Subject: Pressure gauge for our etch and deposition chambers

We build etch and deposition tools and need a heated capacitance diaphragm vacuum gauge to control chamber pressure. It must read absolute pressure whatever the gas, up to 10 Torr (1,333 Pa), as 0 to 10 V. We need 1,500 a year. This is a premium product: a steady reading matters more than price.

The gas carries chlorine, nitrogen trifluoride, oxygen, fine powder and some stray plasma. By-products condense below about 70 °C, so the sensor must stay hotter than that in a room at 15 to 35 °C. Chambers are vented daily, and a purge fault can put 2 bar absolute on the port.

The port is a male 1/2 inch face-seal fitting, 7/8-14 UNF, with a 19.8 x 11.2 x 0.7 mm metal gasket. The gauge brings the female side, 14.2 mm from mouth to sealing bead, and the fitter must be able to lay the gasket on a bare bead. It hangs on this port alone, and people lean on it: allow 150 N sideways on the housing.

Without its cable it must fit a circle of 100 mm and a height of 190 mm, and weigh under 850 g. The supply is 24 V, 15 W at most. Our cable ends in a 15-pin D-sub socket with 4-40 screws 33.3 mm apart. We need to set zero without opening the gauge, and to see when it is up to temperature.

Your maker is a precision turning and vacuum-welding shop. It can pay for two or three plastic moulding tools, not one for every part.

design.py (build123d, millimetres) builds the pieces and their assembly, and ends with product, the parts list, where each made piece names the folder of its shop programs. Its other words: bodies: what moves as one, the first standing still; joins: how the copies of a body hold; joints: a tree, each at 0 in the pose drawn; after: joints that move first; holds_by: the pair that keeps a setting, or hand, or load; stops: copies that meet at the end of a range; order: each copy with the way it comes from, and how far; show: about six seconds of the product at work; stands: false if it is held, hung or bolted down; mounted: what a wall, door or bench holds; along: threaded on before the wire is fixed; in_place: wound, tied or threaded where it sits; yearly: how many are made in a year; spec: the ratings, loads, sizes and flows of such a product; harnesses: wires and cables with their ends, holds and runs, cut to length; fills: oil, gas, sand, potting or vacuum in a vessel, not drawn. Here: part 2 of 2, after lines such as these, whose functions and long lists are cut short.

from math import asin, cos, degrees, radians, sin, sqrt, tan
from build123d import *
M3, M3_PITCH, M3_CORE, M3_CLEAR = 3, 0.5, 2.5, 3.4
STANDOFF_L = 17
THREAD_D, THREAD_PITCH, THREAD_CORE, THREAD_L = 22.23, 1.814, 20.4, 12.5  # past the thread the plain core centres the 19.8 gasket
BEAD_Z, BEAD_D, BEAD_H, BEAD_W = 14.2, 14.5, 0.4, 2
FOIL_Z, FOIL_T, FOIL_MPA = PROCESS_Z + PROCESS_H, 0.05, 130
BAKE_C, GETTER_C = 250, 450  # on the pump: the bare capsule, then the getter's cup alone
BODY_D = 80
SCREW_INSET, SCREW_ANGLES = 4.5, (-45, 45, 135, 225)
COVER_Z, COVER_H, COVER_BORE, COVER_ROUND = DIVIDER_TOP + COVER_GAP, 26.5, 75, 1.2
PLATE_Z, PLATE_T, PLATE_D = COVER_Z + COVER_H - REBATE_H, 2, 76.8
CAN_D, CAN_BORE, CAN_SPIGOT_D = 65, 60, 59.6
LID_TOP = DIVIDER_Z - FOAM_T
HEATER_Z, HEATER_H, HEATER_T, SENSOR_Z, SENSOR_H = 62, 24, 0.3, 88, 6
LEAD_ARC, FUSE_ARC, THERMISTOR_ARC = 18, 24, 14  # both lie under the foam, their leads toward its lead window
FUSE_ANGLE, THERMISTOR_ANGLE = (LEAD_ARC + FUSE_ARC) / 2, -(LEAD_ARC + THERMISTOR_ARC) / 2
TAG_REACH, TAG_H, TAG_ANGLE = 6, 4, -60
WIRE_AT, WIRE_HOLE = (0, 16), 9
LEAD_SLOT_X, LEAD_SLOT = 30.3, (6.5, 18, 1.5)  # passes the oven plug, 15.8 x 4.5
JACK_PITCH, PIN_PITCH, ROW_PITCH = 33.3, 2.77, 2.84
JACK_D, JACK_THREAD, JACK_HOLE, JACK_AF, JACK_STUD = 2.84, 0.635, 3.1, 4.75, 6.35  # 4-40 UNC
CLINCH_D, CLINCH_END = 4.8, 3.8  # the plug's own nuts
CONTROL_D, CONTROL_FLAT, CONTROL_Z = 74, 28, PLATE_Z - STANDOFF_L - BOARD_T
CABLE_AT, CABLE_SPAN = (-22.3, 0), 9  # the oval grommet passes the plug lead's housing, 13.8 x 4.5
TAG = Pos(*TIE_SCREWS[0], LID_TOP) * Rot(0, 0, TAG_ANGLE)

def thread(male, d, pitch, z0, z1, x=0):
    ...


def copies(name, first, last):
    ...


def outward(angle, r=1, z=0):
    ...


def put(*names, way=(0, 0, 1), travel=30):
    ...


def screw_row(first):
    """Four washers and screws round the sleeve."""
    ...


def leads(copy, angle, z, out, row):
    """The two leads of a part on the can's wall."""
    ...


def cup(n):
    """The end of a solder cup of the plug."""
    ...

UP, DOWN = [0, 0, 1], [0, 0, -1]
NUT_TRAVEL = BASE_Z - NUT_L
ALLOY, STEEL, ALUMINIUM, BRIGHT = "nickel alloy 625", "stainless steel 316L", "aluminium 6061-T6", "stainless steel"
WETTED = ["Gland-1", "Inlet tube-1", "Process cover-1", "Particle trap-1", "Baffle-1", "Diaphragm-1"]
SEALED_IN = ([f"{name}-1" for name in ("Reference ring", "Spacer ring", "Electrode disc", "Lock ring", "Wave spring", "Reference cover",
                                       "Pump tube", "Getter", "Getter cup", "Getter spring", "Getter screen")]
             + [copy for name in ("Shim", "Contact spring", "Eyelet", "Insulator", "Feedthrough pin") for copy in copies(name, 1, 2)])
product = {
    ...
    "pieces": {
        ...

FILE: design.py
        "Thermistor": {"bought": "NTC thermistor 100k B3950, surface type, 150 C, with leads", "finish": "black plastic", "grams": 0.2},
        "Grommet": {"bought": "silicone grommet, bore 8, for hole 11 x 3.2", "material": "silicone", "finish": "#a8432f rubber"},
        "Plate grommet": {"bought": "oval silicone grommet, opening 17 x 8, for slot 20 x 11 x 2", "material": "silicone", "finish": "#a8432f rubber"},
        "Earth tag": {"bought": "solder tag M3, angled, tinned", "material": "brass C260", "finish": "tin"},
        "O-ring": {"bought": "ORING 74x1.5", "material": "rubber EPDM", "finish": "black rubber"},
        "Trimmer guide": {"bought": "nylon shoulder bush 2.7 x 4 x 12", "material": "PA6", "finish": "white plastic"},
        "Light pipe": {"bought": "panel light pipe 3 x 17", "material": "PC", "finish": "clear"},
        "Plug": {"bought": "D-sub 15 panel plug, male, solder cups, with 4-40 clinch nuts", "finish": "nickel", "grams": 9,
                 "threads": [thread(False, JACK_D, JACK_THREAD, 0, -CLINCH_END, side * JACK_PITCH / 2) for side in (1, -1)]},
        "Jack post": {"bought": "D-sub jack post 4-40, hexagon 4.75 x 6, stud 6.35", "material": "brass C360", "finish": "nickel",
                      "threads": [thread(True, JACK_D, JACK_THREAD, 0, -JACK_STUD), thread(False, JACK_D, JACK_THREAD, 6, 1.2)]},
        "Standoff": {"bought": "hexagon spacer M3 x 17, male-female", "material": "brass C360", "finish": "nickel",
                     "threads": [thread(True, M3, M3_PITCH, 0, -6), thread(False, M3, M3_PITCH, STANDOFF_L, STANDOFF_L - 7)]},
        "Insert": {"bought": "INSERT M3x4"},
        "Washer": {"bought": "ISO7089 M3", "finish": BRIGHT},
        "Lock washer": {"bought": "spring lock washer DIN 127 B3, A2", "material": "stainless steel 304", "finish": BRIGHT},
        "Screw": {"bought": "ISO7045 M3x6", "finish": BRIGHT},
        "Base screw": {"bought": "ISO7045 M3x16", "finish": BRIGHT},
        "Clamp screw": {"bought": "ISO4762 M5x16", "finish": BRIGHT},
        "Tie screw": {"bought": "ISO4762 M3x55", "finish": BRIGHT},
    },
    "bodies": {"gauge": ["Gland-1"], "nut": ["Nut-1"]},
    "joins": [
        ["Inlet tube-1", "Gland-1", "weld"],  # TIG fillet with 625 filler, no wider than the neck
        ["Process cover-1", "Inlet tube-1", "weld"],  # laser seam, from inside
        # laser tacks
        ["Particle trap-1", "Process cover-1", "weld"], ["Baffle-1", "Process cover-1", "weld"],
        ["Diaphragm-1", "Process cover-1", "weld"],  # laser lap seam through the stretched foil
        # electron-beam welds; the first takes cover, foil and ring, outside the lap seam
        ["Reference ring-1", "Diaphragm-1", "weld"],
        ["Reference cover-1", "Reference ring-1", "weld"], ["Getter cup-1", "Reference cover-1", "weld"],
        # vacuum brazes: the cover at 800 C, the feedthroughs beforehand at 1000 C
        *[[copy, "Reference cover-1", "braze"] for copy in ["Pump tube-1", *copies("Eyelet", 1, 2), *copies("Board post", 1, 3)]],
        *[[f"{name}-{n}", f"Insulator-{n}", "braze"] for n in (1, 2) for name in ("Eyelet", "Feedthrough pin")],
        *[[copy, "Front end board-1", "solder"] for copy in copies("Feedthrough pin", 1, 2)],
        *[[copy, "Inlet tube-1", "clamp"] for copy in copies("Oven floor half", 1, 2)],  # 7.6 kN, which holds 24 N m
        ["Clamp screw-1", "Oven floor half-2", "glue"], ["Clamp screw-2", "Oven floor half-1", "glue"],  # thread-locking adhesive
        *[[copy, "Oven can-1", "glue"] for copy in ("Heater-1", "Thermal fuse-1", "Thermistor-1")],
        ["Foam wrap-1", "Heater-1", "glue"],
        # the inserts are knurled and melted in
        *[[f"Insert-{n}", host, "press"] for n, host in enumerate(2 * ["Base half-1"] + 2 * ["Base half-2"] + 8 * ["Divider-1"], 1)],
        *[[copy, "Top plate-1", "glue"] for copy in ["Light pipe-1", *copies("Trimmer guide", 1, 3)]],
    ],
    # The nut is loose on the stem until it is screwed onto the chamber's port, whose thread then holds it.
    "joints": [{"name": "nut", "type": "turn-slide", "on": "gauge", "moves": "nut", "at": [0, 0, 0], "axis": UP, "range": [0, NUT_TRAVEL], "holds_by": "hand"}],
    "stops": [{"joint": "nut.slide", "at": 0, "between": ["Nut-1", "Gland-1"]},
              {"joint": "nut.slide", "at": NUT_TRAVEL, "between": ["Nut-1", "Base half-1"]}],
    "order": [
        # brazed rim down, so that insulator and pin lie on their stops, and leak tested
        *[{"group": f"feedthrough {n}", "steps": [
            {"put": [f"Eyelet-{n}"]}, put(f"Insulator-{n}", way=DOWN), put(f"Feedthrough pin-{n}", way=DOWN)]} for n in (1, 2)],
        {"group": "reference cover", "steps": [
            {"put": ["Reference cover-1"]}, put("@feedthrough 1"), put("@feedthrough 2"), put(*copies("Board post", 1, 3), "Pump tube-1"),
            put("Getter screen-1"), put("Getter spring-1"), put("Getter-1"), put("Getter cup-1")]},
        {"put": ["Gland-1"]}, put("Nut-1", travel=45), put("Inlet tube-1"), put("Process cover-1"),
        put("Particle trap-1"), put("Baffle-1"),
        put("Diaphragm-1") | {"then": [f"stretch in the frame to {FOIL_MPA} MPa", "weld to the process cover", "trim the rim off"]},
        put("Reference ring-1"), put("Spacer ring-1"), put("Shim-1"), put("Electrode disc-1"), put("Lock ring-1"), put("Shim-2"),
        put("Wave spring-1"), put(*copies("Contact spring", 1, 2)),
        put("@reference cover") | {"then": [
            "weld and leak test", f"pump both sides and bake for 24 h at {BAKE_C} C",
            f"cool to 150 C; activate the getter by induction, 10 min at {GETTER_C} C", "pinch the pump tube off, still pumping"]},
        put("Front end board-1"), put(*copies("Lock washer", 9, 11)), put(*copies("Screw", 9, 11)),
        *[put(f"{name}-{n}", way=(side, 0, 0), travel=45) for name in ("Oven floor half", "Clamp screw") for n, side in ((1, 1), (2, -1))],
        {"group": "can", "steps": [
            {"put": ["Oven can-1"]}, put("Heater-1", travel=55),
            put("Thermal fuse-1", way=outward(FUSE_ANGLE)), put("Thermistor-1", way=outward(THERMISTOR_ANGLE))]},
        {"group": "lid", "steps": [{"put": ["Oven lid-1"]}, put("Grommet-1")]},
        put("@can", travel=60), put("@lid"), put("Earth tag-1", "Earth leaf-1"),
        put(*copies("Lock washer", 20, 21)), put(*copies("Tie screw", 1, 2), travel=60),
        {"put": ["Foam wrap-1"], "in_place": "wound"}, put("Floor pad-1", way=DOWN, travel=65), put("Lid pad-1"),
        *[{"group": f"base {n}", "steps": [
            {"put": [f"Base half-{n}"]},
            *[put(f"Insert-{k}", way=outward(SCREW_ANGLES[k - 1])) for k in (2 * n - 1, 2 * n)]]} for n in (1, 2)],
        {"put": ["@base 1"], "path": [[0, 0, -6], [50, 0, 0]]}, {"put": ["@base 2"], "path": [[0, 0, -6], [-50, 0, 0]]},
        put(*copies("Washer", 1, 4), way=DOWN), put(*copies("Lock washer", 16, 19), way=DOWN), put(*copies("Base screw", 1, 4), way=DOWN),
        put("Sleeve-1", travel=75), *screw_row(1),
        {"group": "divider", "steps": [
            {"put": ["Divider-1"]}, *[put(f"Insert-{n}", way=outward(a)) for n, a in enumerate(SCREW_ANGLES, 5)],
            put(*copies("Insert", 9, 12))]},
        put("@divider"), *screw_row(5),
        put("O-ring-1"), put("Control board-1"), put(*copies("Standoff", 1, 4)), put("Upper cover-1", travel=35),
        {"group": "hood", "steps": [
            {"put": ["Plug-1"]}, {"put": ["Hood-1"], "path": [[-7, 0, 0], [0, 0, 25]]}, put(*copies("Jack post", 1, 2), way=(-1, 0, 0))]},
        {"group": "top plate", "steps": [
            {"put": ["Top plate-1"]}, put("Light pipe-1", *copies("Trimmer guide", 1, 3)), put("Plate grommet-1")]},
        put("@top plate"), put(*copies("Lock washer", 12, 13)), put(*copies("Screw", 12, 13)), put(*copies("Standoff", 5, 6)),
        put("@hood"), put(*copies("Lock washer", 14, 15)), put(*copies("Screw", 14, 15)),
    ],
    "harnesses": [
        {"name": "Sensor", "after": "Control board-1",
         "ends": {"front": {"board": "Front end board-1", "ref": "J1", "after": "Front end board-1"}, "control": {"board": "Control board-1", "ref": "J2"}},
         "runs": [["front", 52, [*WIRE_AT, CONTROL_Z + 8], [0, 22, CONTROL_Z + 14], "control"]],
         "wires": [[net, f"front.{n}", f"control.{n}", f"AWG28 PTFE {colour}", 0.01] for n, (net, colour) in enumerate(
             [("+12V", "red"), ("GND", "black"), ("+5V", "orange"), ("DRIVE", "blue"), ("SIGNAL", "white")], 1)]},
        {"name": "Oven", "after": "Control board-1",
         "ends": {"heater": leads("Heater-1", 0, HEATER_Z + HEATER_H, UP, outward(90)),
                  "fuse": leads("Thermal fuse-1", LEAD_ARC / 2, SENSOR_Z + SENSOR_H / 2, outward(LEAD_ARC / 2 - 90), UP),
                  "ntc": leads("Thermistor-1", -LEAD_ARC / 2, SENSOR_Z + SENSOR_H / 2, outward(90 - LEAD_ARC / 2), UP),
                  "earth": {"on": "Earth tag-1", "by": "solder", "at": list((TAG * Pos(TAG_REACH, 0, TAG_H)).position), "out": UP, "after": "Earth tag-1"},
                  "control": {"board": "Control board-1", "ref": "J3"}},
         "holds": {"tape": {"by": "tape", "on": "Oven can-1", "at": [CAN_D / 2 + 1.4, 0, LID_TOP - 4], "along": UP, "after": "@can"}},
         "runs": [["heater", 23, "tape"], ["fuse", 20, "tape"], ["ntc", 20, "tape"],
                  ["earth", 42, [LEAD_SLOT_X, -5, CONTROL_Z + 10], [26, -4, CONTROL_Z + 16], "control"],
                  ["tape", 50, [LEAD_SLOT_X + 1.5, 0, COVER_Z], [LEAD_SLOT_X + 1, 0, CONTROL_Z + 10], [26.5, 0, CONTROL_Z + 16], "control"]],
         "wires": [["SUPPLY", "fuse.1", "control.1", "AWG26 PTFE red", 0.45], ["FUSED", "fuse.2", "control.2", "AWG26 PTFE red", 0.45],
                   ["FUSED", "heater.1", "control.3", "AWG26 PTFE yellow", 0.45], ["HEAT", "heater.2", "control.4", "AWG26 PTFE yellow", 0.45],
                   ["NTC", "ntc.1", "control.5", "AWG28 PTFE black", 0.001], ["GND", "ntc.2", "control.6", "AWG28 PTFE black", 0.001],
                   ["CHASSIS", "earth.1", "control.7", "AWG24 PTFE green", 0.001]]},
        {"name": "Plug", "after": "@top plate",  # soldered to the plug on the bench; its housing goes down through the grommet
         "ends": {"control": {"board": "Control board-1", "ref": "J1", "after": "Control board-1"},
                  "plug": {"on": "Plug-1", "by": "solder", "at": cup(12), "out": [1, 0, 0], "after": "Plug-1",
                           "pins": {str(n): cup(n) for n in (2, 3, 5, 7, 12, 15)}}},
         "runs": [["control", 85, [-24, -6, PLATE_Z - 5], [-10, -12, PLATE_Z - 7], [-1, -3, PLATE_Z - 8], [-10, 4, PLATE_Z - 8],
                   [CABLE_AT[0] + 1.5, 0, PLATE_Z], "plug"]],
         "wires": [["+24V", "control.1", "plug.7", "AWG26 PTFE red", 0.5], ["RETURN", "control.2", "plug.5", "AWG26 PTFE black", 0.5],
                   ["COMMON", "control.3", "plug.12", "AWG26 PTFE grey", 0.001], ["OUTPUT", "control.4", "plug.2", "AWG26 PTFE white", 0.001],
                   ["STATUS", "control.5", "plug.3", "AWG26 PTFE blue", 0.01], ["CHASSIS", "control.6", "plug.15", "AWG24 PTFE green", 0.001]]},
    ],
    "show": [{"move": {"nut.slide": 16}, "seconds": 1.2}, {"move": {"nut.slide": 3 * THREAD_PITCH}, "seconds": 0.8},
             {"move": {"nut.slide": 0, "nut.turn": -1080}, "seconds": 3}, {"light": True, "seconds": 1}],
    "fills": [{"in": "Reference ring-1", "of": "vacuum", "litres": 0.006}],
    "stands": False,
    "mounted": ["Gland-1"],
    "spec": {"mates": [["Gland-1", "face seal 1/2 female", [0, 0, BEAD_Z], DOWN], ["Plug-1", "D-sub 15 plug"]],
             "vacuum": WETTED + SEALED_IN, "wetted": WETTED, "meets": ["Cl2", "NF3", "O2"],
             "mbar": 1e-7, "bar": 2.6, "bake_c": BAKE_C, "range_c": [10, 40],  # reference vacuum, absolute overpressure, bare capsule, room
             "volts": 24, "watts": 11.9, "hot": {"Heater-1": 85},
             "loads": [{"in": "Process cover-1", "bar": 2.6},
                       {"on": "Upper cover-1", "newtons": 200, "way": [0, 1, 0]},
                       {"on": "Plug-1", "newtons": 100, "way": [-1, 0, 0]}],  # a tug on the cable
             "flows": [{"of": "process gas", "bar": 1.6, "in": [0, 0, BEAD_Z + 2], "out": [0, 0, FOIL_Z - 0.5]}],  # a dead end at the foil
             "size": [BODY_D, BODY_D, 168], "grams": 768},
}
